**Kick-off memo: passive below-knee prosthetic leg, left side**

Our clinics need a walking leg for active adults who have lost a leg below the knee. They now wait weeks for legs from outside. We expect 300 a year, each fitted to one wearer from a scan of the limb.

**Wearer**
- Up to 100 kg. ISO 10328, level P5: ultimate loads of 4,480 N at the heel and 4,025 N at the forefoot, and 3 million steps at about one a second.
- Mass: 1,450 g.
- The first wearer's limb, in its liner, ends 216 mm above the floor. The foot is 230 mm long and the shoe 90 mm wide inside.
- No part of the leg may reach higher than 500 mm above the floor, and the knee must bend to 90° for sitting.
- The wearer brings a plain liner without a pin, and a knee sleeve. The leg must stay on when swung with three times its own weight, and come off without tools.
- The heel should give at least 8 mm under 1,000 N.
- Rain, sweat and road grit.

**Prosthetist**
- Foot and socket each tilt at least 6° in any direction, and the foot shifts 12 mm under the socket without tilting. The toes turn 15° either way. One 4 mm key does it all.
- The fittings must exchange with clinic stock: 30 mm tube, pyramids with a 16 mm boss on a dome of 25 mm radius, and M6 holes on a 36 mm square.
- The same fittings must serve legs up to 300 mm longer.

**Us**
- Cost aim: 1,200 euros a leg for material and shop time, without fitting.
- We are a small orthopaedic workshop with machine tools. We cannot work titanium, and we cannot print rubber-like materials.

---

## The toes set the loads

The standard's forefoot line passes 120 mm ahead of the pylon and 22 mm inward at a height of 80 mm, and 72 and 35 mm at 500 mm. With an ankle pivot 54.5 mm up and a socket pivot at 188.5 mm, the levers are 124 and 110 mm:

- ankle: 4,025 N × 0.124 m = 499 N m
- socket: 4,025 N × 0.110 m = 443 N m
- twist about the pylon: 4,025 N × 6.2 mm = 25 N m

The heel line passes the ankle at 49 mm, so it bends it with only 220 N m. The forefoot sizes the fittings; the heel gives the largest thrust.

## Filling 216 mm between limb and floor

The cavity ends 43 mm above the socket's base, so the base lies 173 mm up. Between the pivots are 134 mm. The lower fitting takes 44 mm and the upper one 37.5 mm, which leaves a tube of 52.5 mm.

| Question | Chosen | Rejected, and why |
|---|---|---|
| What holds the leg on? | Suction, with wings above the knee's condyles | Thigh corset: passes the 500 mm limit. Pin lock: the liner has no pin |
| Where does it tilt? | A pyramid at each end of the tube | One pyramid: the foot can't shift without tilting |
| Socket | Printed rigid frame with a thin printed lining | Laminate: a plaster positive and hand lay-up for each of 300 wearers, against the cost aim. Single shell: the base screws open into the air space, and the hard brim meets the skin |
| Foot | Stiff keel, soft heel, flexible toes | Carbon springs: dearer lay-up work |
| Keel | Aluminium 7075-T6 | Hardwood: the foot bolt's 25 kN press it with over 20 MPa under the plate, about twice what it bears across the grain |
| Fittings | Hardened stainless steel | 7075-T6: the tube stub sees about 560 MPa against a yield of 500 |

## Eight screws hold two tilts

Each receiver has a hollow seat on the R25 dome. Four M8 set screws slope 8° and bear square on the boss. At 15 N m each presses with about 15 / (0.2 × 0.008) = 9.4 kN, and its slope draws the seat down with 1.3 kN. To tilt, one screw is backed out and the opposite one run in.

The fore-and-aft part of the ankle's moment, 491 N m, acts on one screw over a 30 mm lever: 16 kN. With the other shares I estimate 18.5 kN, which brings the receiver near its yield round that hole. Hence steel 420 at 44 HRC, with a yield of about 1,200 MPa. Lobes in the opening leave the boss's corners room for 7° in any direction. Opposite tilts of 7° shift the foot by 134 × sin 7° = 16 mm.

## A tube that is cut to the wearer

A drawn 30 × 3 mm tube is bonded over a 36 mm steel stub. Taken alone it sees 480 N m / 1,565 mm³ + 4,000 N / 254 mm² = 322 MPa. That rules out 6061-T6 (about 276) and suits 7075-T6 (500). Its upper end stands on a rim in the clamp, so weight doesn't rely on friction.

Toe-out does. The M5 screw pulls 9 / (0.2 × 0.005) = 9 kN, so each half of the ring presses with 18 kN. At a friction of 0.15 that holds about 80 N m, less what it takes to close the sleeve, against 25 N m.

## Screws that don't rest on nylon

Nylon creeps, so screws clamped on it would loosen. Four aluminium spacers, 25.5 mm long, stand between the steel pyramid and a 10 mm aluminium anchor plate in the cavity's floor. The nylon there is 25.3 mm thick, and epoxy fills the difference. Each M6 screw pulls about 6.3 kN at 10 N m, as friction under its countersunk head takes up much of the torque; I estimate 5.4 kN on a rear screw at the ultimate load.

## Keeping air out

In swing, three times the leg's weight is about 51 N. Over a cavity of some 5,300 mm² that takes 0.1 bar of suction. A bought expulsion valve lets air out at each step, and its button lets air in to release the limb. The only routed line is a 5 mm airway from the low side of the cavity to the valve; there are no cables, drives or hoses.

A sleeve that seals on the frame would be bypassed by air between the two shells. A 0.3 mm rib round the lining, bedded in sealant 109 mm above the base, shuts that gap above port, studs and screws. Rubbery prints are out, so the lining is nylon only 1.5 mm thick.

## A slim foot with a metal spine

The keel runs to 134 mm ahead of the pylon; the load line meets its sole at 128 mm. I estimate 250 MPa at the ultimate load, and 320 at the belting screws' holes. The nose rises on an R200 rocker, and canvas belting under it bends and springs back.

One M10 bolt from the sole clamps the foot pyramid. With the plate pivoting on its very front edge, the bolt sees 4,000 N × 94 / 28 = 13 kN. The real contact lies further back, so I estimate 18 kN; at 50 N m the bolt pulls 25 kN. On the plain underside of the keel, the front edge of its washer would meet the blend about 0.1 mm early and have to bed in. That is more than the bolt stretches, so it could go slack and the foot come loose. Hence the washer sits on a flat spot face, 22 mm wide and 0.5 mm deep. A foam wedge under the heel takes 1,000 N at 0.39 MPa.

## Pieces and how they are made

| Pieces | Material | Process, and what it asks |
|---|---|---|
| Outer socket | PA12 | Powder print, dyed; 4.5 mm wall, 7 low down |
| Inner socket | PA12 | Powder print, vapour-smoothed; holes let powder out |
| Socket pyramid, tube clamp, tube adapter | Stainless 420 | Turned, milled, hardened; the clamp is slit and its bore ground |
| Foot pyramid | Stainless 420 | Milled from flat bar, turned, hardened |
| Pylon tube | 7075-T6 | Sawn, faced, bevelled inside its lower end to clear the stub's root, anodised |
| Keel | 7075-T6 | Milled from the side, then from above and below; anodised |
| Anchor plate | 6061-T6 | Milled, tapped |
| 4 spacers, 2 studs | 6061-T6 | Turned |
| Valve insert | Stainless 303 | Turned in one chucking |
| Foot body, heel wedge | Polyurethane foam | Poured in reusable moulds; the body round the keel |
| Ankle cap | Polyurethane rubber | Moulded |
| Sole, plug, belting | Foam; canvas | Cut from sheet |

Valve, O-ring, screws, washer and spring pin are bought. The workshop also stocks M8 set screws 8, 10 and 12 mm long, which go in after alignment.

## Assembly and service

1. Screw and cement the belting to the keel, and pour the foot body round them. Bond in wedge and sole.
2. Drive in the pin, bolt on the foot pyramid from below, plug the hole and seal on the cap.
3. Bond tube to adapter, set it on the ankle and fit the clamp.
4. Build the socket: spacers, anchor, pyramid and screws, then lining, valve insert, studs and valve.
5. Set it on the clamp, align on the wearer, change the proud set screws for flush ones, one at a time, and lock all screws to torque.

To change a foot, slit the cap's sealant, pull the plug and take out the bolt.

## Check against the brief

| Target | Verdict |
|---|---|
| P5 ultimate loads | To be tested. Tube, stub and keel stay below yield by the estimates above; the set-screw holes and the nylon frame are the weak spots, and their stresses have to be worked out before release |
| 3 million steps | To be tested |
| 1,450 g | Missed: about 1,745 g estimated, of which 550 g lie in the tube and the steel fittings above the foot, with their screws; 295 g must come off before release, unless the buyer accepts the heavier leg; how far the fittings and the frame can be thinned has to be worked out against the ultimate loads |
| 216 mm to the floor | Met: 173 + 43 = 216 |
| 230 mm foot, 90 mm shoe | Met: 230 long, about 81 wide |
| 500 mm height | Met: about 445 |
| Knee to 90° | To be tested; the brim drops from 266 mm above the base at the side to 175 at the back |
| Stays on in swing | To be tested |
| Off without tools | To be tested; the valve button lets air in, but the limb must also pass the wings, which lean inward; if it sticks there, the 4 mm wedge above the condyle must shrink |
| Heel gives 8 mm | To be tested; about 10 estimated |
| Rain, sweat, grit | To be tested; the zinc-plated screws and the pressed-in sole plug are the doubtful points, and need a tougher coating and a bead of sealant if they rust or leak |
| 6° tilt | Met: 7°, though fore-and-aft and sideways tilt share it |
| 12 mm shift | Met: 16, but it uses up tilt |
| Toes 15° either way | Met: all round |
| One 4 mm key | Met for all alignment screws; upright, the set screws stand 2 mm proud, and one backed out by 3.3 turns × 1.25 mm = 4 mm for full tilt stands 6, so they could graze the other leg; flush ones, from 14 − 6 = 8 to 14 − 2 = 12 mm long in steps of 2, therefore replace the proud ones after alignment, each by the nearest length, but a screw that was run in stays, as a shorter one would hold by too little thread, and can still stand up to 2 proud |
| Clinic stock | Met for pyramids, receivers and four-hole plates; missed for stock tubes, unless they have a 24 mm bore to fit the stub, and the yield of 7075-T6, since 322 MPa would bend one of 6061-T6; for any other bore, the stub must be turned to suit and the stress in stub and tube reworked before release |
| 300 mm longer | Met by calculation, with a 352.5 mm tube; bending is highest at its foot, where the 322 MPa against 500 stay as they are |
| 1,200 euros | Not costed: prints, hardening, bought parts and shop time have to be priced before release. Served by sockets without plaster or moulds, a simple foot, stock tube and a bought valve |
| 300 a year | Not shown: that is about six legs a week, and the printing and machining hours for them have to be added up |

The nylon lining is also firmer than a rubbery one would be, which the wearer may notice at the brim; if it rubs, the lip must flare further.

Two changes called for above are not in the model yet: its stub fits only a 24 mm bore, and the 295 g are still to come off. Its set screws are the 14 mm ones that serve for alignment.

design.py (build123d, millimetres) builds the pieces and their assembly, and ends with product, the parts list, where each made piece names the folder of its shop programs. Its other words: bodies: what moves as one, the first standing still; joins: how the copies of a body hold; joints: a tree, each at 0 in the pose drawn; after: joints that move first; holds_by: the pair that keeps a setting, or hand, or load; lifts_off: kept on by its weight, or free to be pulled out; flexible: thin and springy; stops: copies that meet at the end of a range; order: each copy with the way it comes from, and how far; show: about six seconds of the product at work; comes_out: pulls right out; tube: a soft hose that may be pinched shut; carries: the load of its use; yearly: how many are made in a year; spec: the ratings, loads, sizes and flows of such a product; turn: leaves its place by turning; drives: what moves each axis; tools: tool points with their payload. Part 1 of 2:

FILE: design.py
"""Modular below-knee prosthetic leg, left: two-layer suction socket, 30 mm pylon, solid-ankle foot."""

import functools
import math
from bisect import bisect

from build123d import *


# ---- Heights. The pylon stands on the z axis, the toes point to +x, the inner side is -y.
FOOT_H = 73
PYLON_H = 100
SOCKET_Z = FOOT_H + PYLON_H
ANKLE_Z = 54.5  # centre of the foot's dome
USER_KG = 100
HEEL_LOAD, FOREFOOT_LOAD = 4480, 4025  # ISO 10328 P5, ultimate
HEEL_LINE = [(-32, 30, 80), (52, -50, 500)]  # where the standard's load lines pass ankle and knee
FOREFOOT_LINE = [(120, -22, 80), (72, -35, 500)]  # 500 N m at the ankle's dome, 445 at the socket's

# ---- Standard prosthetic pyramid (16 mm boss on an R25 dome); heights from the dome's centre
DOME_R = 25
DOME_FOOT = 17
ANKLE_PLATE_Z = 13.5  # the foot's dome stands on a round neck, which the cap seals on
NECK_Z = 23
BOSS_H = 12
BOSS_W = 16
BOSS_D = 18.5
BOSS_CHAMFER = 1
FLANK_ANGLE = 8
ROOT_R, COVE_R = 2, 1.5  # where the flanks, and the turned corners, run into the dome
RUN_OUT_Z = 22.7
TIP_Z = NECK_Z + BOSS_H
TILT = 7
BUILD_H = 9.5  # socket base to the dome's crown
SOCKET_DOME_Z = SOCKET_Z - BUILD_H + DOME_R

# ---- Standard four-hole plate (M6 on a 36 mm square)
HOLE_PITCH = 36
PLATE_W = 51
PLATE_T = 5
PLATE_HOLE = 6.6
PLATE_SINK = 13.5
PLATE_SCREW, PLATE_SCREW_PITCH = (6, 40), 1
ANCHOR_W, ANCHOR_T, ANCHOR_CHAMFER = 48, 10, 1  # the nut plate let into the socket's floor
SPACER_D, SPACER_PLAY = 10, 0.4  # four sleeves between pyramid and anchor take the screws' preload, so that none rests on nylon
ANCHOR_BED = 0.2  # they are this much longer than the nylon is thick; epoxy under the anchor takes up the print's scatter

# ---- Standard pyramid receiver; heights from the dome's centre
RIM_Z = 19.5
RIM_D = 33
BARREL_D = 38
MOUTH_D = 23.4
CAVITY_D, CONE_Z = 27, 32.5
LOBE_D, LOBE_AT, LOBE_Z = 10, 9, 35  # room for the boss's corners at full tilt in any direction
SET_SCREW = (8, 14)  # 5 mm of thread hold at full tilt; one length serves the whole range, and stands 2 proud when upright
SET_SCREW_Z = 29.5
SET_SCREW_PITCH = 1.25
SIDES = {"front": 0, "outer": 90, "rear": 180, "inner": 270}

# ---- Tube adapter: a steel receiver, on whose stub a standard 30 mm pylon tube of light alloy is bonded.
# The tube is sawn from drawn stock for each wearer, 36 to 400 long, and trimmed with a tube cutter after the standing trial.
TUBE_D = 30
TUBE_WALL = 3
TUBE_BORE = TUBE_D - 2 * TUBE_WALL
TUBE_CROWN_Z = 28
TUBE_BLEND_Z = 40
TUBE_SEAT_Z = 44  # the shoulder that the tube stands on; its seam is a hairline
CAVITY_END_Z = 36
STUB_L, STUB_PLAY = 36, 0.2  # the play is the epoxy's
STUB_BORE, STUB_TIP_BORE, STUB_BORE_Z = 18, 21.5, 50  # its wall thins toward the tip, which spares the tube
STUB_ROOT_R, STUB_ROOT_H = 6, 1.5  # a long cove at its root, which the tube's mouth clears
LEAD_IN = 0.5

# ---- Tube clamp; heights from the socket dome's centre, downward
CLAMP_CROWN_Z = 31
SLEEVE_Z = 38
SLEEVE_D = 35
CLAMP_PLAY = 0.06  # on the bore, since drawn tube is used as it comes
STOP_Z = 37.5  # inner rim that the tube stands on
COLLAR_D = 40
COLLAR_Z = (58, 70)
SHOULDER_H = 3
CLAMP_END_Z = COLLAR_Z[1] + SHOULDER_H
CLAMP_END_D = 34
LUG_R = 27
LUG_ROUND = 4
LUG_W = 21
CLAMP_SEAT_Y = 5.5  # the screw's head and tip lie flush with the lug
LUG_FILLET = 4.5
CLAMP_SCREW, CLAMP_SCREW_PITCH = (5, 16), 0.8
CLAMP_SCREW_X = -19.5
CLAMP_SCREW_Z = sum(COLLAR_Z) / 2
CLAMP_HOLE, CLAMP_SPOT = 5.5, 9
SLIT_W, SLIT_SAW_R, SLIT_SAW_X, SLIT_SAW_Z = 1.5, 25, -37, 60
TUBE_L = SOCKET_DOME_Z - STOP_Z - ANKLE_Z - TUBE_SEAT_Z

# ---- Socket; heights from its base, bearings in degrees from the front toward the outer side
SOCKET_ROWS = [  # z, reach to the rear, front, inner side and outer side, fullness (2 is an ellipse)
    (0, 28, 28, 28, 28, 7),
    (25, 32, 33, 33, 32, 4.1),
    (50, 37, 39, 38.5, 37, 3),
    (80, 43, 46, 44, 43, 2.4),
    (110, 48, 51, 47, 48, 2.2),
    (135, 51, 54, 46, 51, 2),
    (160, 55, 57, 46, 55, 2.1),
    (185, 62, 59, 51, 58, 2.2),
    (210, 71, 58, 54, 60, 2.4),
    (235, 76, 56, 53, 60, 2.8),
    (275, 78, 55, 48, 57, 3.1),
]
RECTIFICATIONS = [  # bearing, z, spread round and along, raised (+) or pressed in (-)
    (215, 198, 21, 22, 11.5),  # inner hamstring
    (149, 187, 20, 22, 3),  # outer hamstring
    (180, 156, 25, 17, -3),  # back of the knee
    (0, 95, 14, 45, 1),  # shin crest
    (115, 136, 16, 16, 1.5),  # head of the fibula
    (330, 146, 45, 15, -1.5),  # flare of the tibia
    (322, 137, 42, 7, -0.9),  # and the crease under it
    (281, 253, 33, 18, -4),  # wedge above the condyle
]
BRIM = [  # bearing, z: kneecap notch, outer wing, low rear edge, inner wing
    (0, 193), (22, 195), (41, 213), (56, 244), (79, 262), (105, 266), (124, 254), (130, 225), (136, 195), (153, 176),
    (180, 175), (208, 175), (223, 189), (227, 217), (232, 242), (254, 253), (284, 255), (311, 247), (325, 221), (337, 200),
]
RING_POINTS = 56
LEVEL_RINGS = range(10, 119, 6)
RISING_RINGS, RING_BOW = 14, 25
OUTER_WALL = 4.5
THICK_WALL, THICK_Z = 7, (75, 135)  # the wall round port and studs, and where it thins
INNER_WALL = 1.5  # in nylon as pliant as the usual 3 mm of polyethylene: it springs past the wings
NEST_GAP = 0.5
SEAL_RIB_Z, SEAL_RIB_H = (106, 112), 0.3  # round the inner socket: bedded in sealant, it shuts the gap between the shells above port, studs and screws
LIP_H, LIP_T, LIP_FLARE = 6, 3.5, 2  # the inner socket beyond the rigid brim
BASE_EDGE = 1
FLOOR_Z, FLOOR_EDGE = 39, 10
LIMB_END_Z, LIMB_DOME_Z = 43, 88
HOLLOW_FROM, POST_D = 24, 20  # from so many degrees down its dome, the inner socket's end is double-walled, on a post
POWDER_HOLE, POWDER_PITCH = 10, 22
PLATE_RECESS = PLATE_T + SOCKET_DOME_Z - DOME_FOOT - SOCKET_Z
SPACER_L = FLOOR_Z - ANCHOR_T - PLATE_RECESS
PRINT_PLAY = 0.6

# ---- Port and studs: bearing and z on the skin, bearing of the axis
PORT = (297, 52, 285)
STUDS = [(252, 64, 260), (314, 64, 310)]
DROOP = 10  # their axes point this far down
PORT_D, PORT_DEPTH = 21, 3
PAD_DEPTH = 7  # the valve's seat under the skin
PAD_D, PAD_L, AIRWAY_BOSS_D = 22, 8, 9  # the boss in the inner socket's double wall
VALVE_INSERT_D, VALVE_INSERT_L, VALVE_INSERT_PLAY = 18, 6.5, 0.3  # a spool, bonded into the boss through the port
WAIST_D, WAIST_Z = 17, (-5, -3)  # a groove that keys the epoxy
SEAL_BORE, SEAL_CORD = 10, 2
SEAL_SEAT_D, SEAL_SEAT_DEPTH = 15, 1.6
AIRWAY_D, AIRWAY_L = 5, 18  # from the valve into the cavity's side
STUD_SEAT_D, STUD_SEAT_DEPTH = 11, 3
STUD_HEAD_D, STUD_HEAD_H = 10.4, 1.5
STUD_D, STUD_L, STUD_PLAY = 7, 7, 0.3  # a peg, bonded through the outer socket and the inner one's outer wall

# ---- Bought expulsion valve; heights from its seat. Each step drives air out, suction shuts it, and the button lets air in.
VALVE_D, VALVE_H, VALVE_EDGE = 17, 6, 0.3
DISH_D, DISH_DEPTH = 12, 1.2  # room for the fingertip
VENT_W, VENT_DEPTH = 2, 2.5  # two crossed slots, which are open to the side under a finger and take a driver's blade
BUTTON_D, BUTTON_TOP, BUTTON_TRAVEL = 6.5, 6.3, 1.2  # under the skin, so that the other leg can't knock it
NOZZLE_D, NOZZLE_L, NOZZLE_PITCH = 10, 6, 1  # M10 x 1 valve seat
NOZZLE_SHANK = 2  # plain: it backs the O-ring
RELIEF_D, RELIEF_DEPTH = 10.5, NOZZLE_SHANK + 0.5  # the insert clears it, so that the head seats and squeezes the O-ring by a fifth
BUTTON_BORE, BUTTON_FLOOR = 6.6, 2.8
STEM_D, THROAT_D = 2, 4
POPPET_D, POPPET_Z, INLET_D = 5, (-3, -2), 7

# ---- Foot
HEEL_X, TOE_X = -55, 175
FOOT_ROWS = [  # x, inner and outer edge, underside, crown, fullness and outward fall of the upper half
    (HEEL_X, -27, 26, -3, 76, 1.9, 0.04),
    (-30, -32, 29, -3, 87, 2, 0.08),
    (-5, -33, 31, -3, 95, 2.25, 0.04),
    (20, -33, 32, -3, 86, 2.3, 0.03),
    (42, -33, 33, -3, 66, 2.2, 0.1),
    (62, -37, 34, -3, 50, 2.1, 0.17),
    (85, -43, 34, -3, 36, 2, 0.24),
    (110, -45, 36, -2, 29, 2.2, 0.28),
    (135, -42, 33, 0, 25, 2.6, 0.28),
    (155, -38, 30, 3, 24, 2.8, 0.27),
    (TOE_X, -35, 28, 7, 23, 3, 0.25),
]
PARTING_Z = (19, 13)  # the widest line at heel and toes
UNDER_FULLNESS = 3.5
HEEL_ROUND, TOE_ROUND = 32, 12
ARCH_X, ARCH_SPREAD, ARCH_LIFT = 34, 36, 0.36
HOLLOW_X, HOLLOW_Z, HOLLOW_SPREAD, HOLLOW = -25, 52, 20, 0.07  # beside the heel cord
BONE_X, BONE_Z, BONE_SPREAD, BONE = 4, 64, 13, 0.08  # the inner ankle bone
TOE_EDGES = (-1, -0.28, 0.13, 0.45, 0.72, 1)  # as shares of the half width
TOE_TIPS = (TOE_X, 171, 166, 157, 144)
CLEFT_X, CLEFT_FADE, CLEFT_DEPTH, CLEFT_L = 108, 30, 0.4, 6
NAIL_X, NAIL_Y, NAIL_L, NAIL_W, NAIL_DEPTH = 163, -24, 16, 15, 1  # the big toe's
TOP_EDGE = 5
UNDERSIDE_Z = 1  # the sole stands this proud
CAP_Z = ANKLE_Z + ANKLE_PLATE_Z  # a cap closes the top over the pyramid's plate; its seam lies under the blend
CAP_BORE = 37  # round the dome's neck, with room for the sealant
CAP_WELL = 40  # room for the receiver at full tilt

# ---- Inside of the foot. The foot is too slim for a wooden keel of this load class, so the keel is of 7075-T6 (yield 500 MPa).
# It runs on under the forefoot's load line; the ultimate load gives it 250 MPa (320 at the belting screws), and a step a third of that.
KEEL_W = 34
FOOT_PLATE_X, FOOT_PLATE_W, FOOT_PLATE_T, FOOT_PLATE_PLAY = (-20, 28), 40, 5, 0.4
KEEL_TOP = CAP_Z - FOOT_PLATE_T
KEEL_REAR_X, KEEL_HEEL_Z = -33, 40
KEEL_TAIL_T, KEEL_TAIL_BLEND = (3, 8), 9  # the ledge over the heel wedge, at its tip and its root
KEEL_RAMP_X = (20, 69)
KEEL_SOLE_Z = 11
KEEL_INSTEP = (88, 24)
KEEL_NOSE_X, KEEL_NOSE_Z, KEEL_NOSE_R, KEEL_BLEND, KEEL_CORNER = 134, 18, 1.5, 50, 10
KEEL_PLAN = [  # x, inner and outer edge: a waist under the instep, and a nose under the ball of the foot
    (KEEL_REAR_X, -KEEL_W / 2, KEEL_W / 2), (22, -KEEL_W / 2, KEEL_W / 2), (52, -14, 9), (110, -26, 12), (KEEL_NOSE_X, -26, 12),
]
KEEL_WINDOWS = [(21, 50, 13), (37, 43, 13), (52, 34, 10), (65, 26, 8)]  # x, z, diameter: they lighten it and key the foam
ROCKER_X, ROCKER_R = 100, 200  # the foot rolls over, and the belting bends, on this curve
# The bolt lies on the pylon's axis. Its 25 kN press the keel with 115 MPa under the washer and 22 under the plate;
# the ultimate forefoot load pulls 18 kN on it, and a step 6.
FOOT_BOLT, FOOT_BOLT_PITCH = (10, 25), 1.5  # standard M10 foot bolt
FOOT_BOLT_HOLE = 11
FOOT_SPOT_D, FOOT_SPOT_DEPTH = 22, 0.5  # the washer's flat seat: on the plain underside, its front edge would ride on the blend
FOOT_THREAD_L, FOOT_DRILL_L = 14, 17.5
WASHER_BORE, WASHER_D, WASHER_T = 10.5, 20, 2  # ISO 7089
SPIGOT_D, SPIGOT_L, SPIGOT_PLAY = 16, 11, 0.2  # it holds the bolt's thread and locates the plate; the bolt clamps on the plate alone
SPIGOT_BORE_L = SPIGOT_L + 1
DOWEL_X = -14  # a spring pin in the keel keeps the plate from turning
SPRING_PIN_D = 4  # nominal diameter: that of the drilled hole
SPRING_PIN_L = 16  # length
SPRING_PIN_WALL = 0.8  # wall thickness
SPRING_PIN_CHAMFER = 0.75  # length of the tapered ends
SPRING_PIN_SLOT = 0.48  # slot width, fitted
DOWEL_HOLE, DOWEL_HOLE_L, DOWEL_PROUD = 4.2, 5, 4  # the hole in the plate is blind
BELT_OUTLINE, BELT_T = [(70, -19), (150, -32), (142, 16), (70, 13)], 4
BELT_CORNER = 3
BELT_SCREW, BELT_SCREW_PITCH = (4, 10), 0.7
BELT_SCREWS = [(77, -10), (77, 3)]  # in the keel's chin, where it is deep and little stressed
BELT_HOLE, BELT_THREAD_L, BELT_DRILL_L = 4.5, 7.5, 9
SOLE_T = 4
SOLE_OUTLINE, SOLE_CORNER = [(-40, -26), (42, -22), (82, -33), (108, -35), (108, 27), (-40, 23)], 20
WEDGE_X, WEDGE_W, WEDGE_NOSE_R, FOAM_DRAFT = (-37, 38), 44, 14, 2
PLUG_D, PLUG_L, PLUG_SQUEEZE = 24, 10, 2
# Microcellular polyurethane, in g/cm3. 1000 N press the wedge with 0.4 MPa, and it sinks by about 10 mm.
BODY_DENSITY, WEDGE_DENSITY, SOLE_DENSITY = 0.4, 0.33, 0.35

UP = (Align.CENTER, Align.CENTER, Align.MIN)
DOWN = (Align.CENTER, Align.CENTER, Align.MAX)


def sin(degrees):
    return math.sin(math.radians(degrees))


def cos(degrees):
    return math.cos(math.radians(degrees))


def tan(degrees):
    return math.tan(math.radians(degrees))


def leg(hypotenuse, other):
    return math.sqrt(max(hypotenuse**2 - other**2, 0))


def ease(t):
    t = min(max(t, 0), 1)
    return t * t * (3 - 2 * t)


def row_at(rows, at):
    """The sizes between two rows, on a smooth curve through all rows."""
    k = min(max(bisect([row[0] for row in rows], at) - 1, 0), len(rows) - 2)
    before, a, b, after = rows[max(k - 1, 0)], rows[k], rows[k + 1], rows[min(k + 2, len(rows) - 1)]
    step = b[0] - a[0]
    t = (at - a[0]) / step
    return [
        a[i] + (b[i] - a[i]) * t * t * (3 - 2 * t)
        + step * t * (1 - t) * ((1 - t) * (b[i] - before[i]) / (b[0] - before[0]) - t * (after[i] - a[i]) / (after[0] - a[0]))
        for i in range(1, len(a))
    ]


def turned(*outline):
    """The half section through (radius, z) corners, for a revolve about z; a pair of points is an arc through the first to the second."""
    edges, here = [], outline[0]
    for step in (*outline[1:], outline[0]):
        arc = isinstance(step[0], tuple)
        edges.append(Edge.make_three_point_arc(here, *step) if arc else Edge.make_line(here, step))
        here = step[1] if arc else step
    return Plane.XZ * Face(Wire(edges))


def on_dome(r=None, z=None):
    return (r, leg(DOME_R, r)) if z is None else (leg(DOME_R, z), z)


# ================================================================ Socket


def skin_reach(bearing, z, fullness=None):
    rear, front, inner, outer, n = row_at(SOCKET_ROWS, z)
    n = min(n, fullness or n)
    c, s = cos(bearing), sin(bearing)
    reach = (abs(c / (front if c > 0 else rear)) ** n + abs(s / (outer if s > 0 else inner)) ** n) ** (-1 / n)
    for at, height, round_, along, raised in RECTIFICATIONS:
        reach += raised * math.exp(-(((bearing - at + 180) % 360 - 180) / round_) ** 2 - ((z - height) / along) ** 2)
    return reach


def under_skin(bearing, z, depth=0, fullness=None, share=1):
    """The point that lies depth under the socket's skin."""
    reach = skin_reach(bearing, z, fullness)
    up = skin_reach(bearing, z + 0.5, fullness) - skin_reach(bearing, z - 0.5, fullness)
    round_ = (skin_reach(bearing + 0.5, z, fullness) - skin_reach(bearing - 0.5, z, fullness)) / math.radians(reach)
    reach = (reach - depth * math.hypot(1, up, round_)) * share
    return Vector(reach * cos(bearing), reach * sin(bearing), z)


@functools.cache
def trim_line(beyond):
    """(bearing, z) at even steps along the brim, or along a line that far beyond it."""
    line = Edge.make_spline([*BRIM, (360, BRIM[0][1])], tangents=[(1, 0), (1, 0)], scale=False)
    spots = [line @ (k / RING_POINTS) + (line % (k / RING_POINTS)).rotate(Axis.Z, 90) * beyond for k in range(RING_POINTS)]
    return [(spot.X, spot.Y) for spot in spots]


def outer_wall(z):
    return THICK_WALL + (OUTER_WALL - THICK_WALL) * ease((z - THICK_Z[0]) / (THICK_Z[1] - THICK_Z[0]))


def level_ring(z, depth, **shape):
    return [under_skin(360 * k / RING_POINTS, z, depth, **shape) for k in range(RING_POINTS)]


def wall_rings(start, depth):
    """Level rings from start upward, then rings that rise by degrees to the brim; depth gives for each z how far under the skin."""
    rings = [level_ring(z, depth(z)) for z in (start, *(z for z in LEVEL_RINGS if z > start + 3))]
    for step in range(1, RISING_RINGS + 1):
        t = step / RISING_RINGS
        spots = [(360 * k / RING_POINTS * (1 - t) + bearing * t, LEVEL_RINGS[-1] * (1 - t) + z * t) for k, (bearing, z) in enumerate(trim_line(-OUTER_WALL / 2 - RING_BOW * (1 - t)))]
        rings.append([under_skin(bearing, z, depth(z)) for bearing, z in spots])
    return rings


def edge_rings(z, radius, depth):
    """The rounded edge from a flat floor at z into the wall."""
    return [level_ring(z + radius * (1 - cos(a)), depth(z + radius) + radius * (1 - sin(a))) for a in range(0, 91, 18)]


def brim_rings(section):
    """Rings along the brim through a section of (beyond the trim line, under the skin)."""
    return [[under_skin(bearing, z, depth) for bearing, z in trim_line(beyond)] for beyond, depth in section]


def lofted(*bands):
    """A solid whose faces are lofted through each band of rings in turn, with a flat face at each end."""
    wires = [[Wire([Edge.make_spline(ring, periodic=True, parameters=list(range(RING_POINTS + 1)))]) for ring in band] for band in bands]
    faces = [face for band in wires for face in Shell.make_loft(band).faces()]
    return Solid(Shell([Face(wires[0][0]), *faces, Face(wires[-1][-1])]))


def seat(spot, depth):
    """The plane of a port or stud, depth under the skin, facing outward."""
    bearing, z, facing = spot
    way = Vector(cos(facing) * cos(DROOP), sin(facing) * cos(DROOP), -sin(DROOP))
    return Plane(under_skin(bearing, z) - way * depth, x_dir=(-sin(facing), cos(facing), 0), z_dir=way)


def anchor_pocket():
    with BuildPart() as pocket:
        with BuildSketch(Plane.XY.offset(FLOOR_Z - ANCHOR_T - ANCHOR_BED)):
            RectangleRounded(ANCHOR_W + PRINT_PLAY, ANCHOR_W + PRINT_PLAY, (ANCHOR_W + PRINT_PLAY - HOLE_PITCH) / 2)
        extrude(amount=ANCHOR_T + 2 * FLOOR_EDGE)
        fillet(pocket.edges().group_by(Axis.Z)[0], 1.5 * ANCHOR_CHAMFER)
    return pocket.part


def make_outer_socket():
    def skin(z):
        return 0

    r = OUTER_WALL / 2
    with BuildPart() as socket:
        add(lofted(
            edge_rings(0, BASE_EDGE, skin),
            wall_rings(BASE_EDGE, skin),
            brim_rings([(r * sin(a) - r, r - r * cos(a)) for a in range(0, 181, 30)]),
            wall_rings(FLOOR_Z + FLOOR_EDGE, outer_wall)[::-1],
            edge_rings(FLOOR_Z, FLOOR_EDGE, outer_wall)[::-1],
        ))
        with BuildSketch():
            RectangleRounded(PLATE_W + PRINT_PLAY, PLATE_W + PRINT_PLAY, (PLATE_W + PRINT_PLAY - HOLE_PITCH) / 2)
        extrude(amount=PLATE_RECESS, mode=Mode.SUBTRACT)
        add(anchor_pocket(), mode=Mode.SUBTRACT)
        with GridLocations(HOLE_PITCH, HOLE_PITCH, 2, 2):
            Cylinder((SPACER_D + SPACER_PLAY) / 2, FLOOR_Z, align=UP, mode=Mode.SUBTRACT)
        with Locations(seat(PORT, PORT_DEPTH)):
            Cone(PORT_D / 2 - 1, PORT_D / 2 + 1, 2 * PORT_DEPTH, align=UP, mode=Mode.SUBTRACT)
            Cylinder((VALVE_INSERT_D + PRINT_PLAY) / 2, PAD_DEPTH + VALVE_INSERT_L, align=DOWN, mode=Mode.SUBTRACT)
        with Locations(*[seat(stud, STUD_SEAT_DEPTH) for stud in STUDS]):
            Cylinder(STUD_SEAT_D / 2, 2 * STUD_SEAT_DEPTH, align=UP, mode=Mode.SUBTRACT)
            Cylinder((STUD_D + STUD_PLAY) / 2, STUD_L, align=DOWN, mode=Mode.SUBTRACT)
    return socket.part


def make_anchor_plate():
    with BuildPart() as anchor:
        with BuildSketch():
            RectangleRounded(ANCHOR_W, ANCHOR_W, (ANCHOR_W - HOLE_PITCH) / 2)
        extrude(amount=ANCHOR_T)
        chamfer(anchor.edges().group_by(Axis.Z)[0], ANCHOR_CHAMFER)
        with GridLocations(HOLE_PITCH, HOLE_PITCH, 2, 2):
            Hole(PLATE_SCREW[0] / 2)
    return anchor.part


def make_plate_spacer():
    with BuildPart() as spacer:
        Cylinder(SPACER_D / 2, SPACER_L, align=UP)
        chamfer(spacer.edges().filter_by(GeomType.CIRCLE), LEAD_IN / 2)
        Hole(PLATE_HOLE / 2)
    return spacer.part


LIP_TIP = (LIP_H, OUTER_WALL + NEST_GAP - LIP_FLARE + LIP_T / 2)


def outside(z):
    """How far the inner socket's outside lies under the skin."""
    return outer_wall(z) + NEST_GAP


def inside(z):
    return outside(z) + INNER_WALL


def dome_rings(angles, end_z, depth):
    """Rings down the dome under the limb's end."""
    spots = [(LIMB_DOME_Z - (LIMB_DOME_Z - end_z) * sin(a), cos(a)) for a in angles]
    return [level_ring(z, depth(z), fullness=2 + share**4 / 2, share=share) for z, share in spots]


def lining_bands():
    """The inner socket's bands of rings: up its outside to the tip of the lip, and from there down its inside."""
    r, root, depth = LIP_T / 2, -OUTER_WALL / 2, OUTER_WALL + NEST_GAP
    lip = [(root + (LIP_H - r - root) * k / 4, depth - LIP_FLARE * ease(k / 4), INNER_WALL + (LIP_T - INNER_WALL) * ease(k / 4)) for k in range(5)]
    bead = [(LIP_TIP[0] - r + r * sin(a), LIP_TIP[1] - r * cos(a)) for a in range(0, 181, 30)]
    rib = [(SEAL_RIB_Z[0] + (SEAL_RIB_Z[1] - SEAL_RIB_Z[0]) * a / 180, SEAL_RIB_H * sin(a)) for a in range(0, 181, 30)]
    start = FLOOR_Z + FLOOR_EDGE
    return [
        edge_rings(FLOOR_Z, FLOOR_EDGE, outside),
        [level_ring(z, outside(z)) for z in (start, *(z for z in LEVEL_RINGS if start + 3 < z <= SEAL_RIB_Z[0]))],
        [level_ring(z, outside(z) - raised) for z, raised in rib],
        wall_rings(SEAL_RIB_Z[1], outside),
        brim_rings([(beyond, under) for beyond, under, _ in lip]),
        brim_rings(bead[:4]),
        brim_rings(bead[3:]),
        brim_rings([(beyond, under + wall) for beyond, under, wall in lip[::-1]]),
        wall_rings(LIMB_DOME_Z, inside)[::-1],
        dome_rings(range(0, 90, 8), LIMB_END_Z, inside),
    ]


def lining_hollow():
    """The room between the dome and the wall that stands in the outer socket, less the post and the valve's boss."""
    dome = dome_rings(range(HOLLOW_FROM, 90, 8), LIMB_END_Z - INNER_WALL, outside)
    low, high = FLOOR_Z + FLOOR_EDGE, dome[0][0].Z
    wall = [level_ring(z, inside(z)) for z in (low + (high - low) * k / 3 for k in range(4))]
    with BuildPart() as hollow:
        add(lofted(edge_rings(FLOOR_Z + INNER_WALL, FLOOR_EDGE - INNER_WALL, inside), wall, [wall[-1], dome[0]], dome))
        Cylinder(POST_D / 2, LIMB_DOME_Z, align=UP, mode=Mode.SUBTRACT)
        with Locations(seat(PORT, PAD_DEPTH)):
            Cylinder(PAD_D / 2, PAD_L, align=DOWN, mode=Mode.SUBTRACT)
            Cylinder(AIRWAY_BOSS_D / 2, AIRWAY_L + VALVE_INSERT_L, align=DOWN, mode=Mode.SUBTRACT)
    return hollow.part


def make_inner_socket():
    hollow = lining_hollow()
    with BuildPart() as socket:
        add(lofted(*lining_bands()))
        add(hollow, mode=Mode.SUBTRACT)
        with Locations((0, 0, FLOOR_Z)), GridLocations(POWDER_PITCH, POWDER_PITCH, 2, 2):
            Cylinder(POWDER_HOLE / 2, 3 * INNER_WALL, mode=Mode.SUBTRACT)
        with Locations(seat(PORT, PAD_DEPTH + VALVE_INSERT_L)):
            Cylinder((VALVE_INSERT_D + VALVE_INSERT_PLAY) / 2, PAD_DEPTH + VALVE_INSERT_L, align=UP, mode=Mode.SUBTRACT)
            Cylinder(AIRWAY_D / 2, AIRWAY_L, align=DOWN, mode=Mode.SUBTRACT)
        with Locations(*[seat(stud, STUD_SEAT_DEPTH) for stud in STUDS]):
            Cylinder((STUD_D + STUD_PLAY) / 2, STUD_L + STUD_PLAY, align=DOWN, mode=Mode.SUBTRACT)
    return socket.part


def stepped(*steps):
    """A round bar along z from (diameter, lower end, upper end) steps."""
    with BuildPart() as bar:
        for d, low, high in steps:
            with Locations((0, 0, low)):
                Cylinder(d / 2, high - low, align=UP)
    return bar.part


def tapped_hole(d, pitch, thread_l, drill_l):
    """A blind tapped hole from z = 0 upward, to be subtracted."""
    core = (d - pitch) / 2
    with BuildPart() as hole:
        revolve(turned((0, 0), (d / 2, 0), (d / 2, thread_l), (core, thread_l), (core, drill_l), (0, drill_l + core * tan(20))), Axis.Z)
    return hole.part


def make_locating_stud():
    with BuildPart() as stud:
        add(stepped((STUD_D, -STUD_L, 0), (STUD_HEAD_D, 0, STUD_HEAD_H)))
        rims = stud.edges().filter_by(GeomType.CIRCLE).sort_by(Axis.Z)
        chamfer([rims[0], rims[-1]], LEAD_IN)
    return stud.part


def make_valve_insert():
    with BuildPart() as insert:
        add(stepped((VALVE_INSERT_D, -VALVE_INSERT_L, WAIST_Z[0]), (WAIST_D, *WAIST_Z), (VALVE_INSERT_D, WAIST_Z[1], 0)))
        chamfer(insert.edges().group_by(Axis.Z)[0], LEAD_IN)
        CounterBoreHole(NOZZLE_D / 2, SEAL_SEAT_D / 2, SEAL_SEAT_DEPTH)
        revolve(turned((0, 0), (RELIEF_D / 2, 0), (RELIEF_D / 2, -RELIEF_DEPTH), (0, -RELIEF_DEPTH - RELIEF_D / 2)), Axis.Z, mode=Mode.SUBTRACT)
    return insert.part


# ================================================================ Valve (bought; its spring and its one-way lip are not drawn)


def make_valve_body():
    with BuildPart() as body:
        add(stepped((NOZZLE_D, -NOZZLE_L, 0), (VALVE_D, 0, VALVE_H)))
        chamfer(body.edges().filter_by(GeomType.CIRCLE).sort_by(Axis.Z)[0], LEAD_IN)
        chamfer(body.edges().filter_by(GeomType.CIRCLE).sort_by(Axis.Z)[-1], VALVE_EDGE)
        add(stepped(
            (INLET_D, -NOZZLE_L, POPPET_Z[1]), (THROAT_D, POPPET_Z[1], BUTTON_FLOOR), (BUTTON_BORE, BUTTON_FLOOR, VALVE_H - DISH_DEPTH), (DISH_D, VALVE_H - DISH_DEPTH, VALVE_H),
        ), mode=Mode.SUBTRACT)
        with Locations((0, 0, VALVE_H)), PolarLocations(0, 2, 0, 180):
            Box(2 * VALVE_D, VENT_W, VENT_DEPTH, align=DOWN, mode=Mode.SUBTRACT)
            Box(BUTTON_BORE + VENT_W, VENT_W, VALVE_H - BUTTON_FLOOR + VENT_W / 2, align=DOWN, mode=Mode.SUBTRACT)
    return body.part


def make_valve_button():
    underside = BUTTON_FLOOR + BUTTON_TRAVEL
    with BuildPart() as button:
        add(stepped((POPPET_D, *POPPET_Z), (STEM_D, POPPET_Z[1], underside), (BUTTON_D, underside, BUTTON_TOP)))
        chamfer(button.edges().filter_by(GeomType.CIRCLE).sort_by(Axis.Z)[-1], LEAD_IN)
    return button.part


# ================================================================ Pyramids and receivers

FLANK_AT_SCREW = BOSS_W / 2 - (TIP_Z - SET_SCREW_Z) * tan(FLANK_ANGLE)


def set_screw_plane(bearing):
    """The outer end of a set screw that bears square on a flank."""
    way = Vector(cos(bearing) * cos(FLANK_ANGLE), sin(bearing) * cos(FLANK_ANGLE), -sin(FLANK_ANGLE))
    tip = Vector(FLANK_AT_SCREW * cos(bearing), FLANK_AT_SCREW * sin(bearing), SET_SCREW_Z)
    return Plane(tip + way * SET_SCREW[1], x_dir=(-sin(bearing), cos(bearing), 0), z_dir=way)


def boss_blank():
    """The turned outline from the boss's tip, through its cove, to the dome's foot."""
    r = BOSS_D / 2
    centre = (r + COVE_R, leg(DOME_R + COVE_R, r + COVE_R))
    on_crown = tuple(v * DOME_R / (DOME_R + COVE_R) for v in centre)
    return [
        (r - BOSS_CHAMFER, TIP_Z), (r, TIP_Z - BOSS_CHAMFER), (r, centre[1]), ((centre[0] - COVE_R * cos(30), centre[1] - COVE_R * sin(30)), on_crown),
        (on_dome(z=RIM_Z), on_dome(z=DOME_FOOT)),
    ]


# Turned back by FLANK_ANGLE, a flank stands upright at FLANK_X over a level floor at FLANK_FLOOR_Z, which meets the dome at RUN_OUT_Z.
FLANK_X = BOSS_W / 2 * cos(FLANK_ANGLE) - TIP_Z * sin(FLANK_ANGLE)
FLANK_FLOOR_Z = RUN_OUT_Z * cos(FLANK_ANGLE) + on_dome(z=RUN_OUT_Z)[0] * sin(FLANK_ANGLE)


def flank_cut():
    with BuildPart() as cut:
        with Locations(Rot(0, FLANK_ANGLE, 0) * Pos(FLANK_X, 0, FLANK_FLOOR_Z)):
            Box(BOSS_H, 2 * BOSS_W, 2 * BOSS_H, align=(Align.MIN, Align.CENTER, Align.MIN))
        fillet(cut.edges().filter_by(Axis.Y).sort_by(Axis.X)[0], ROOT_R)
    return cut.part


def pyramid():
    """Dome and four-sided boss, about the dome's centre."""
    cut = flank_cut()
    with BuildPart() as boss:
        revolve(turned((0, TIP_Z), *boss_blank(), (0, DOME_FOOT)), Axis.Z)
        with PolarLocations(0, len(SIDES)):
            add(cut, mode=Mode.SUBTRACT)
    return boss.part


def make_socket_pyramid():
    with BuildPart() as adapter:
        with BuildSketch(Plane.XY.offset(DOME_FOOT)):
            RectangleRounded(PLATE_W, PLATE_W, (PLATE_W - HOLE_PITCH) / 2)
        extrude(amount=-PLATE_T)
        chamfer(adapter.edges().group_by(Axis.Z)[0], LEAD_IN)
        add(pyramid())
        with Locations((0, 0, DOME_FOOT)), GridLocations(HOLE_PITCH, HOLE_PITCH, 2, 2):
            CounterSinkHole(PLATE_HOLE / 2, PLATE_SINK / 2, counter_sink_angle=90)
    return adapter.part


def foot_plate(play=0):
    with BuildSketch() as plate:
        with Locations((sum(FOOT_PLATE_X) / 2, 0)):
            SlotOverall(FOOT_PLATE_X[1] - FOOT_PLATE_X[0] + play, FOOT_PLATE_W + play)
    return plate.sketch


def make_foot_pyramid():
    underside = ANKLE_PLATE_Z - FOOT_PLATE_T
    with BuildPart() as adapter:
        extrude(Plane.XY.offset(underside) * foot_plate(), FOOT_PLATE_T)
        add(stepped((SPIGOT_D, underside - SPIGOT_L, underside), (2 * on_dome(z=DOME_FOOT)[0], ANKLE_PLATE_Z, DOME_FOOT)))
        chamfer(adapter.edges().group_by(Axis.Z)[0], LEAD_IN)
        add(pyramid())
        with Locations((0, 0, underside - SPIGOT_L)):
            add(tapped_hole(FOOT_BOLT[0], FOOT_BOLT_PITCH, FOOT_THREAD_L, FOOT_DRILL_L), mode=Mode.SUBTRACT)
        with Locations((DOWEL_X, 0, underside)):
            Cylinder(DOWEL_HOLE / 2, DOWEL_HOLE_L, align=UP, mode=Mode.SUBTRACT)
    return adapter.part


def arc_between(flat, other):
    """For turned(): a point on the arc that runs along z at flat and passes through other."""
    dr, dz = other[0] - flat[0], other[1] - flat[1]
    radius = (dr * dr + dz * dz) / (2 * abs(dr))
    return flat[0] + math.copysign(radius - leg(radius, dz / 2), dr), flat[1] + dz / 2


def barrel(crown_z, neck_d, neck_z):
    """A receiver's outside: from the rim over its crown, and in an S down to the neck."""
    rim, crown, neck = (RIM_D / 2, RIM_Z), (BARREL_D / 2, crown_z), (neck_d / 2, neck_z)
    turn = (crown[0] + (neck[0] - crown[0]) * 2 / 3, crown_z + (neck_z - crown_z) * 2 / 3)
    return [rim, (arc_between(crown, rim), crown), (arc_between(crown, turn), turn), (arc_between(neck, turn), neck)]


RECEIVER_BORE = [(CAVITY_D / 2, CONE_Z), on_dome(r=MOUTH_D / 2), (on_dome(z=RIM_Z + 1), on_dome(z=RIM_Z))]
STUB_R, STUB_END_Z, STUB_ROOT_L = (TUBE_BORE - STUB_PLAY) / 2, TUBE_SEAT_Z + STUB_L, leg(STUB_ROOT_R, STUB_ROOT_R - STUB_ROOT_H)
COVE_FOOT, COVE_TOP = (STUB_R + STUB_ROOT_H, TUBE_SEAT_Z), (STUB_R, TUBE_SEAT_Z + STUB_ROOT_L)
ADAPTER_OUTSIDE = [
    *barrel(TUBE_CROWN_Z, TUBE_D, TUBE_BLEND_Z), (TUBE_D / 2, TUBE_SEAT_Z), COVE_FOOT, (arc_between(COVE_TOP, COVE_FOOT), COVE_TOP),
    (STUB_R, STUB_END_Z - LEAD_IN), (STUB_R - LEAD_IN, STUB_END_Z),
]
ADAPTER_BORE = [(STUB_TIP_BORE / 2, STUB_END_Z), (STUB_BORE / 2, STUB_BORE_Z), (STUB_BORE / 2, TUBE_SEAT_Z), (CAVITY_D / 2, CAVITY_END_Z)]
TUBE_MOUTH = [(TUBE_BORE / 2 + STUB_ROOT_H, 0), (TUBE_BORE / 2, STUB_ROOT_L)]
CLAMP_R = (TUBE_D + CLAMP_PLAY) / 2
COLLAR_TOP, COLLAR_END = (COLLAR_D / 2, COLLAR_Z[0]), (COLLAR_D / 2, COLLAR_Z[1])
SHOULDER, CLAMP_END = (SLEEVE_D / 2, COLLAR_Z[0] - SHOULDER_H), (CLAMP_END_D / 2, CLAMP_END_Z)
CLAMP_UPPER = [*barrel(CLAMP_CROWN_Z, SLEEVE_D, SLEEVE_Z), SHOULDER, (arc_between(COLLAR_TOP, SHOULDER), COLLAR_TOP)]
CLAMP_LOWER = [COLLAR_END, (arc_between(COLLAR_END, CLAMP_END), CLAMP_END)]
CLAMP_BORE = [(CLAMP_R + LEAD_IN, CLAMP_END_Z), (CLAMP_R, CLAMP_END_Z - LEAD_IN), (CLAMP_R, STOP_Z), (CAVITY_D / 2, STOP_Z)]
CLAMP_SCREW_PLANE = Plane((CLAMP_SCREW_X, CLAMP_SEAT_Y, CLAMP_SCREW_Z), x_dir=(1, 0, 0), z_dir=(0, 1, 0))


def receiver_openings():
    """The lobes and tapped holes of a receiver, to be subtracted."""
    with BuildPart() as openings:
        with Locations((0, 0, LOBE_Z)), PolarLocations(LOBE_AT, len(SIDES), 45):
            Cylinder(LOBE_D / 2, LOBE_Z - RIM_Z, align=DOWN)
        with Locations(*[set_screw_plane(bearing) for bearing in SIDES.values()]):
            Cylinder(SET_SCREW[0] / 2, SET_SCREW[1] - 3, align=DOWN)
    return openings.part


def make_tube_adapter():
    with BuildPart() as adapter:
        revolve(turned(*ADAPTER_OUTSIDE, *ADAPTER_BORE, *RECEIVER_BORE), Axis.Z)
        add(receiver_openings(), mode=Mode.SUBTRACT)
    return adapter.part


def make_pylon_tube():
    with BuildPart() as tube:
        revolve(turned(*TUBE_MOUTH[::-1], (TUBE_D / 2, 0), (TUBE_D / 2, TUBE_L), (TUBE_BORE / 2, TUBE_L)), Axis.Z)
        chamfer(tube.edges().group_by(Axis.Z)[-1].sort_by(SortBy.RADIUS)[-1], LEAD_IN)
    return tube.part


def collar_outline():
    with BuildSketch() as outline:
        Circle(COLLAR_D / 2)
        with Locations((-LUG_R, 0)):
            Rectangle(LUG_R, LUG_W)
        fillet([v for v in outline.vertices() if -COLLAR_D / 2 < v.X < 0], LUG_FILLET)
    return outline.sketch


def make_tube_clamp():
    with BuildPart() as clamp:
        with Locations((0, 0, COLLAR_Z[0])):
            Cylinder(LUG_R, COLLAR_Z[1] - COLLAR_Z[0], align=UP)
        fillet(clamp.edges().filter_by(GeomType.CIRCLE), LUG_ROUND)
        extrude(collar_outline(), CLAMP_END_Z, mode=Mode.INTERSECT)
        with Locations((0, 0, RIM_Z)):
            Cylinder(TUBE_D / 2 + 1, CLAMP_END_Z, align=UP, mode=Mode.SUBTRACT)
        revolve(turned(*CLAMP_UPPER, *CLAMP_LOWER, *CLAMP_BORE, *RECEIVER_BORE), Axis.Z)
        add(receiver_openings(), mode=Mode.SUBTRACT)
        with BuildSketch(Plane.XZ):
            with Locations((SLIT_SAW_X, SLIT_SAW_Z + SLIT_SAW_R)):
                SlotCenterToCenter(2 * SLIT_SAW_R, 2 * SLIT_SAW_R, rotation=90)
        extrude(amount=SLIT_W / 2, both=True, mode=Mode.SUBTRACT)
        with Locations(CLAMP_SCREW_PLANE):
            Cylinder(CLAMP_SPOT / 2, COLLAR_D / 2, align=UP, mode=Mode.SUBTRACT)
            Cylinder(CLAMP_HOLE / 2, CLAMP_SEAT_Y, align=DOWN, mode=Mode.SUBTRACT)
            Cylinder(CLAMP_SCREW[0] / 2, COLLAR_D, align=DOWN, mode=Mode.SUBTRACT)
    return clamp.part


# ================================================================ Foot


def parting_z(x):
    return PARTING_Z[0] + (PARTING_Z[1] - PARTING_Z[0]) * (x - HEEL_X) / (TOE_X - HEEL_X)


@functools.cache
def toe_lines():
    """Lines along the foot, from its inner edge to its outer one: share of the half width, where it ends at the toes, how deep in a cleft."""
    clefts = [TOE_TIPS[0] - 2 * CLEFT_L, *(x - CLEFT_L for x in TOE_TIPS[1:]), TOE_TIPS[-1] - 1.5 * CLEFT_L]
    lines = []
    for k, tip in enumerate(TOE_TIPS):
        first, last = k == 0, k == len(TOE_TIPS) - 1
        inner = [-cos(a) for a in range(0, 90, 13)] if first else [-1, -2 / 3, -1 / 3]
        outer = [0.2, 0.4, 0.6, 0.8] if first else [sin(a) for a in range(18, 91, 18)] if last else [1 / 3, 2 / 3]
        for v in (*inner, 0, *outer):
            free = first and v < 0 or last and v > 0
            cleft, crown = clefts[k + (v > 0)], leg(1, v) if free else 1 - abs(v) ** 3
            lines.append((TOE_EDGES[k] + (TOE_EDGES[k + 1] - TOE_EDGES[k]) * (v + 1) / 2, cleft + (tip - cleft) * crown, 0 if free else 1 - crown))
    return lines


def foot_section(station):
    """The upper and the lower curve across the foot; toward the toes they bend to follow the tips."""
    upper, lower, steps = [], [], []
    for u, tip, cleft in toe_lines():
        x = station + (tip - TOE_X) * (max(station - ARCH_X, 0) / (TOE_X - ARCH_X)) ** 2
        inner, outer, underside, crown, fullness, fall = row_at(FOOT_ROWS, x)
        heel = leg(1, max(HEEL_X + HEEL_ROUND - x, 0) / HEEL_ROUND)
        toe = leg(1, max(station - TOE_X + TOE_ROUND, 0) / TOE_ROUND)
        y, widest = (inner + outer) / 2 + (outer - inner) / 2 * u * heel, parting_z(x)
        high = (crown - widest) * max(1 - abs(u) ** fullness, 0) ** (1 / fullness) * (1 - fall * u) * (1 - CLEFT_DEPTH * cleft * ease((x - CLEFT_X) / CLEFT_FADE))
        low = (widest - underside) * max(1 - abs(u) ** UNDER_FULLNESS, 0) ** (1 / UNDER_FULLNESS) * (1 - ARCH_LIFT * math.exp(-(((x - ARCH_X) / ARCH_SPREAD) ** 2)) * min(u, 0) ** 2)
        z = widest + high * heel * toe
        hollow = HOLLOW * math.exp(-((x - HOLLOW_X) ** 2 + (z - HOLLOW_Z) ** 2) / HOLLOW_SPREAD**2) * (z > widest)
        bone = BONE * math.exp(-((x - BONE_X) ** 2 + (z - BONE_Z) ** 2) / BONE_SPREAD**2) * (z > widest and y < 0)
        nail = NAIL_DEPTH * math.exp(-((((x - NAIL_X) / NAIL_L) ** 2 + ((y - NAIL_Y) / NAIL_W) ** 2) * 4) ** 2) * toe * (z > widest)
        upper.append((x, y * (1 - hollow + bone), z - nail))
        lower.append((x, y, widest - low * heel * toe))
        steps.append(math.asin(min(max(u, -1), 1)))
    return [Edge.make_spline(points, parameters=steps) for points in (upper, lower)]


@functools.cache
def foot_skin():
    heel = [HEEL_X + HEEL_ROUND * (1 - cos(a)) for a in range(2, 91, 8)]
    toes = [TOE_X - TOE_ROUND * (1 - sin(a)) for a in range(0, 85, 14)]
    between = [heel[-1] + (toes[0] - heel[-1]) * k / 28 for k in range(1, 28)]
    sections = [foot_section(station) for station in (*heel, *between, *toes)]
    sides = Shell.make_loft([Wire(section) for section in sections]).faces()
    with BuildPart() as foot:
        add(Solid(Shell([Face(Wire(sections[0])), *sides, Face.make_surface_from_curves(*sections[-1])])))
        with Locations((0, 0, UNDERSIDE_Z)):
            Box(4 * TOE_X, TOE_X, FOOT_H - UNDERSIDE_Z, align=UP, mode=Mode.INTERSECT)
        fillet(foot.faces().sort_by(Axis.Z)[-1].edges(), TOP_EDGE)
    return foot.part


def corners_at(sketch, *points):
    return [v for v in sketch.vertices() if any(math.dist((v.X, v.Y), at) < 0.01 for at in points)]


def keel_profile():
    rocker = [(x, KEEL_SOLE_Z + ROCKER_R - leg(ROCKER_R, x - ROCKER_X)) for x in (ROCKER_X, (ROCKER_X + KEEL_NOSE_X) / 2, KEEL_NOSE_X)]
    tail, arch, chin = (FOOT_PLATE_X[0], KEEL_HEEL_Z + KEEL_TAIL_T[1]), (KEEL_RAMP_X[0], KEEL_HEEL_Z), (KEEL_RAMP_X[1], KEEL_SOLE_Z)
    with BuildSketch() as profile:
        with BuildLine():
            Polyline(
                rocker[-1], (KEEL_NOSE_X, KEEL_NOSE_Z), KEEL_INSTEP, (FOOT_PLATE_X[1], KEEL_TOP), (FOOT_PLATE_X[0], KEEL_TOP), tail,
                (KEEL_REAR_X, KEEL_HEEL_Z + KEEL_TAIL_T[0]), (KEEL_REAR_X, KEEL_HEEL_Z), arch, chin, rocker[0],
            )
            ThreePointArc(*rocker)
        make_face()
        fillet(profile.vertices().group_by(Axis.X)[-1], KEEL_NOSE_R)
        fillet(corners_at(profile, KEEL_INSTEP, arch), KEEL_BLEND)
        fillet(corners_at(profile, tail, chin), KEEL_TAIL_BLEND)
    return profile.sketch


def keel_plan():
    with BuildSketch() as plan:
        Polygon(*[(x, inner) for x, inner, _ in KEEL_PLAN], *[(x, outer) for x, _, outer in KEEL_PLAN[::-1]], align=None)
        fillet([v for v in plan.vertices() if KEEL_REAR_X < v.X < KEEL_NOSE_X], KEEL_BLEND)
        fillet([v for k in (0, -1) for v in plan.vertices().group_by(Axis.X)[k]], KEEL_CORNER)
    return plan.sketch


def tongue(rear, front, width, corner):
    """An outline that is round at the rear and has rounded corners at the front."""
    with BuildSketch() as outline:
        with Locations((rear + width / 2, 0)):
            Rectangle(front - rear - width / 2, width, align=(Align.MIN, Align.CENTER))
            fillet(outline.vertices().group_by(Axis.X)[-1], corner)
            Circle(width / 2)
    return outline.sketch


def keel_blank():
    with BuildPart() as blank:
        extrude(Plane.XZ * keel_profile(), KEEL_W, both=True)
        extrude(keel_plan(), KEEL_TOP, mode=Mode.INTERSECT)
        with BuildSketch(Plane.XZ):
            for x, z, d in KEEL_WINDOWS:
                with Locations((x, z)):
                    Circle(d / 2)
        extrude(amount=KEEL_W, both=True, mode=Mode.SUBTRACT)
    return blank.part


def make_keel():
    with BuildPart() as keel:
        add(keel_blank())
        with Locations((0, 0, KEEL_TOP)):
            CounterBoreHole(FOOT_BOLT_HOLE / 2, (SPIGOT_D + SPIGOT_PLAY) / 2, SPIGOT_BORE_L)
            CounterSinkHole(FOOT_BOLT_HOLE / 2, (SPIGOT_D + SPIGOT_PLAY) / 2 + LEAD_IN, counter_sink_angle=90)
        with Locations((0, 0, KEEL_HEEL_Z + FOOT_SPOT_DEPTH)):
            Cylinder(FOOT_SPOT_D / 2, WASHER_T, align=DOWN, mode=Mode.SUBTRACT)
        with Locations((DOWEL_X, 0, KEEL_TOP)):
            Hole(SPRING_PIN_D / 2, SPRING_PIN_L - DOWEL_PROUD)
        with Locations(*[(x, y, KEEL_SOLE_Z) for x, y in BELT_SCREWS]):
            add(tapped_hole(BELT_SCREW[0], BELT_SCREW_PITCH, BELT_THREAD_L, BELT_DRILL_L), mode=Mode.SUBTRACT)
    return keel.part


def belt_outline():
    with BuildSketch() as outline:
        Polygon(*BELT_OUTLINE, align=None)
        fillet(outline.vertices().sort_by(Axis.X)[2:], KEEL_CORNER)
        fillet(outline.vertices().sort_by(Axis.X)[:2], BELT_CORNER)
    return outline.sketch


def make_toe_belting():
    with BuildPart() as belting:
        extrude(belt_outline(), BELT_T)
        with Locations(*BELT_SCREWS):
            Hole(BELT_HOLE / 2)
    return belting.part


def wedge_blank():
    keel = keel_profile()
    with BuildPart() as blank:
        extrude(Plane.XY.offset(SOLE_T) * tongue(*WEDGE_X, WEDGE_W, WEDGE_NOSE_R), KEEL_HEEL_Z - SOLE_T, taper=FOAM_DRAFT)
        extrude(Plane.XZ * keel, WEDGE_W, both=True, mode=Mode.SUBTRACT)
    return blank.part

def bolt_tunnel():
    with BuildPart() as tunnel:
        with BuildSketch(Plane.XY.offset(SOLE_T)):
            Circle(PLUG_D / 2)
        extrude(amount=KEEL_HEEL_Z - SOLE_T, taper=FOAM_DRAFT / 2)
    return tunnel.part


def make_heel_wedge():
    with BuildPart() as wedge:
        add(wedge_blank())
        add(bolt_tunnel(), mode=Mode.SUBTRACT)
    return wedge.part


def sole_outline():
    with BuildSketch() as outline:
        Polygon(*SOLE_OUTLINE, align=None)
        fillet(outline.vertices(), SOLE_CORNER)
    return outline.sketch


def make_sole():
    with BuildPart() as sole:
        extrude(sole_outline(), SOLE_T)
        Hole(PLUG_D / 2)
    return sole.part


def make_bolt_plug():
    with BuildPart() as plug:
        Cylinder((PLUG_D + PLUG_SQUEEZE) / 2, PLUG_L, align=UP)
    return plug.part


def foot_core():
    """The room that keel and belting take in the foam. The gap under the rocker is taped shut and stays hollow, so that the belting can close on it."""
    with BuildPart() as core:
        extrude(Plane.XY.offset(KEEL_SOLE_Z) * keel_plan(), KEEL_NOSE_Z - KEEL_NOSE_R - KEEL_SOLE_Z)
        split(bisect_by=Plane.YZ.offset(ROCKER_X))
        add(keel_blank())
        extrude(Plane.XY.offset(KEEL_SOLE_Z) * belt_outline(), -BELT_T)
    return core.part


def plate_recess():
    with BuildPart() as recess:
        extrude(Plane.XY.offset(KEEL_TOP) * foot_plate(FOOT_PLATE_PLAY), FOOT_PLATE_T, taper=-FOAM_DRAFT)
    return recess.part


def underside_pockets():
    with BuildPart() as pockets:
        extrude(sole_outline(), SOLE_T)
        add(wedge_blank())
    return pockets.part


def foot_slice(keep):
    return split(foot_skin(), Plane.XY.offset(CAP_Z), keep, mode=Mode.PRIVATE)


def make_foot_body():
    with BuildPart() as foot:
        add(foot_slice(Keep.BOTTOM))
        add(foot_core(), mode=Mode.SUBTRACT)
        add(plate_recess(), mode=Mode.SUBTRACT)
        add(underside_pockets(), mode=Mode.SUBTRACT)
    return foot.part


def make_ankle_cap():
    with BuildPart() as cap:
        add(foot_slice(Keep.TOP))
        with Locations((0, 0, FOOT_H)):
            CounterBoreHole(CAP_BORE / 2, CAP_WELL / 2, FOOT_H - ANKLE_Z - DOME_FOOT)
    return cap.part


# ================================================================ Standard parts


def hex_socket(top, across, depth):
    with BuildPart() as key:
        with BuildSketch(Plane.XY.offset(top)):
            RegularPolygon(across / 2, 6, major_radius=False)
        extrude(amount=-depth)
    return key.part


def cap_screw(d, length, head, key):
    with BuildPart() as screw:
        Cylinder(head / 2, d, align=UP)
        Cylinder(d / 2, length, align=DOWN)
        rims = screw.edges().filter_by(GeomType.CIRCLE).sort_by(Axis.Z)
        chamfer([rims[0], rims[-1]], d / 10)
        add(hex_socket(d, key, d * 0.55), mode=Mode.SUBTRACT)
    return screw.part


def make_clamp_screw():
    return cap_screw(*CLAMP_SCREW, head=8.5, key=4)


def make_set_screw():
    with BuildPart() as screw:
        Cylinder(SET_SCREW[0] / 2, SET_SCREW[1], align=DOWN)
        chamfer(screw.edges().filter_by(GeomType.CIRCLE), 0.6)
        add(hex_socket(0, 4, 4.7), mode=Mode.SUBTRACT)
    return screw.part


def countersunk_screw(d, length, key):
    head, lead = 2.24 * d, d / 10
    with BuildPart() as screw:
        revolve(turned((0, 0), (head / 2, 0), (d / 2, (d - head) / 2), (d / 2, lead - length), (d / 2 - lead, -length), (0, -length)), Axis.Z)
        add(hex_socket(0, key, 0.44 * d), mode=Mode.SUBTRACT)
    return screw.part


def make_plate_screw():
    return countersunk_screw(*PLATE_SCREW, key=4)


def make_foot_bolt():
    return cap_screw(*FOOT_BOLT, head=16, key=8)


def make_foot_washer():
    with BuildPart() as washer:
        Cylinder(WASHER_D / 2, WASHER_T, align=UP)
        Hole(WASHER_BORE / 2)
    return washer.part


def make_belting_screw():
    return countersunk_screw(*BELT_SCREW, key=2.5)


def make_spring_pin_pin():
    with BuildPart() as pin:
        with Locations((0, 0, -SPRING_PIN_L / 2)):
            Cylinder(SPRING_PIN_D / 2, SPRING_PIN_L)
            chamfer(pin.edges().filter_by(GeomType.CIRCLE), SPRING_PIN_CHAMFER, 0.5 * SPRING_PIN_WALL)
            Cylinder(SPRING_PIN_D / 2 - SPRING_PIN_WALL, SPRING_PIN_L, mode=Mode.SUBTRACT)
        with Locations((0, -SPRING_PIN_D / 2, -SPRING_PIN_L / 2)):
            Box(SPRING_PIN_SLOT, SPRING_PIN_D, SPRING_PIN_L, mode=Mode.SUBTRACT)
    return pin.part


def make_valve_seal():
    with BuildPart() as seal:
        Torus((SEAL_BORE + SEAL_CORD) / 2, SEAL_CORD / 2)
    return seal.part


# ================================================================ Places

FLIP = Rot(180, 0, 0)
AT_ANKLE = Pos(0, 0, ANKLE_Z)
AT_SOCKET_DOME = Pos(0, 0, SOCKET_DOME_Z) * FLIP
AT_SOCKET = Pos(0, 0, SOCKET_Z)
AT_VALVE = AT_SOCKET * seat(PORT, PAD_DEPTH).location
AT_STUDS = [AT_SOCKET * seat(stud, STUD_SEAT_DEPTH).location for stud in STUDS]
AT_CLAMP_SCREW = AT_SOCKET_DOME * CLAMP_SCREW_PLANE.location
AT_LOWER_SCREWS = [AT_ANKLE * set_screw_plane(bearing).location for bearing in SIDES.values()]
AT_UPPER_SCREWS = [AT_SOCKET_DOME * set_screw_plane(-bearing).location for bearing in SIDES.values()]
AT_FOOT_WASHER = Pos(0, 0, KEEL_HEEL_Z + FOOT_SPOT_DEPTH - WASHER_T)
FOUR_HOLES = GridLocations(HOLE_PITCH, HOLE_PITCH, 2, 2).locations

if __name__ == "__main__":
    set_screw, plate_screw, belting_screw = make_set_screw(), make_plate_screw(), make_belting_screw()
    stud, spacer = make_locating_stud(), make_plate_spacer()
    assembly = Compound(children=[
        Location() * make_foot_body(),  # Foot body-1
        Location() * make_keel(),  # Keel-1
        Pos(0, 0, KEEL_SOLE_Z - BELT_T) * make_toe_belting(),  # Toe belting-1
        *[Pos(x, y, KEEL_SOLE_Z - BELT_T) * FLIP * belting_screw for x, y in BELT_SCREWS],  # Belting screw
        Location() * make_heel_wedge(),  # Heel wedge-1
        Location() * make_sole(),  # Sole-1
        Location() * make_bolt_plug(),  # Bolt plug-1
        Location() * make_ankle_cap(),  # Ankle cap-1
        AT_ANKLE * make_foot_pyramid(),  # Foot pyramid-1
        Pos(DOWEL_X, 0, KEEL_TOP + DOWEL_PROUD) * make_spring_pin_pin(),  # Dowel-1
        AT_FOOT_WASHER * make_foot_washer(),  # Foot washer-1
        AT_FOOT_WASHER * FLIP * make_foot_bolt(),  # Foot bolt-1
        AT_ANKLE * make_tube_adapter(),  # Tube adapter-1
        AT_ANKLE * Pos(0, 0, TUBE_SEAT_Z) * make_pylon_tube(),  # Pylon tube-1
        AT_SOCKET_DOME * make_tube_clamp(),  # Tube clamp-1
        AT_CLAMP_SCREW * make_clamp_screw(),  # Clamp screw-1
        *[place * set_screw for place in AT_LOWER_SCREWS + AT_UPPER_SCREWS],  # Set screw
        AT_SOCKET_DOME * make_socket_pyramid(),  # Socket pyramid-1
        *[AT_SOCKET_DOME * Pos(0, 0, DOME_FOOT) * hole * plate_screw for hole in FOUR_HOLES],  # Plate screw
        *[AT_SOCKET * Pos(0, 0, PLATE_RECESS) * hole * spacer for hole in FOUR_HOLES],  # Plate spacer
        AT_SOCKET * Pos(0, 0, FLOOR_Z - ANCHOR_T) * make_anchor_plate(),  # Anchor plate-1
        AT_SOCKET * make_outer_socket(),  # Outer socket-1
        AT_SOCKET * make_inner_socket(),  # Inner socket-1
        *[place * stud for place in AT_STUDS],  # Locating stud
        AT_VALVE * make_valve_insert(),  # Valve insert-1
        AT_VALVE * make_valve_body(),  # Valve body-1
        AT_VALVE * Pos(0, 0, -SEAL_SEAT_DEPTH / 2) * make_valve_seal(),  # Valve seal-1
        AT_VALVE * make_valve_button(),  # Valve button-1
    ])

# ================================================================ Product


def outward(place):
    return list(Plane(place).z_dir)


def inward(place):
    return list(-Plane(place).z_dir)


def each(piece, count):
    return [f"{piece}-{k + 1}" for k in range(count)]


def thread(male, d, pitch, start, end):
    return {"male": male, "d": d, "pitch": pitch, "from": [0, 0, start], "to": [0, 0, end]}
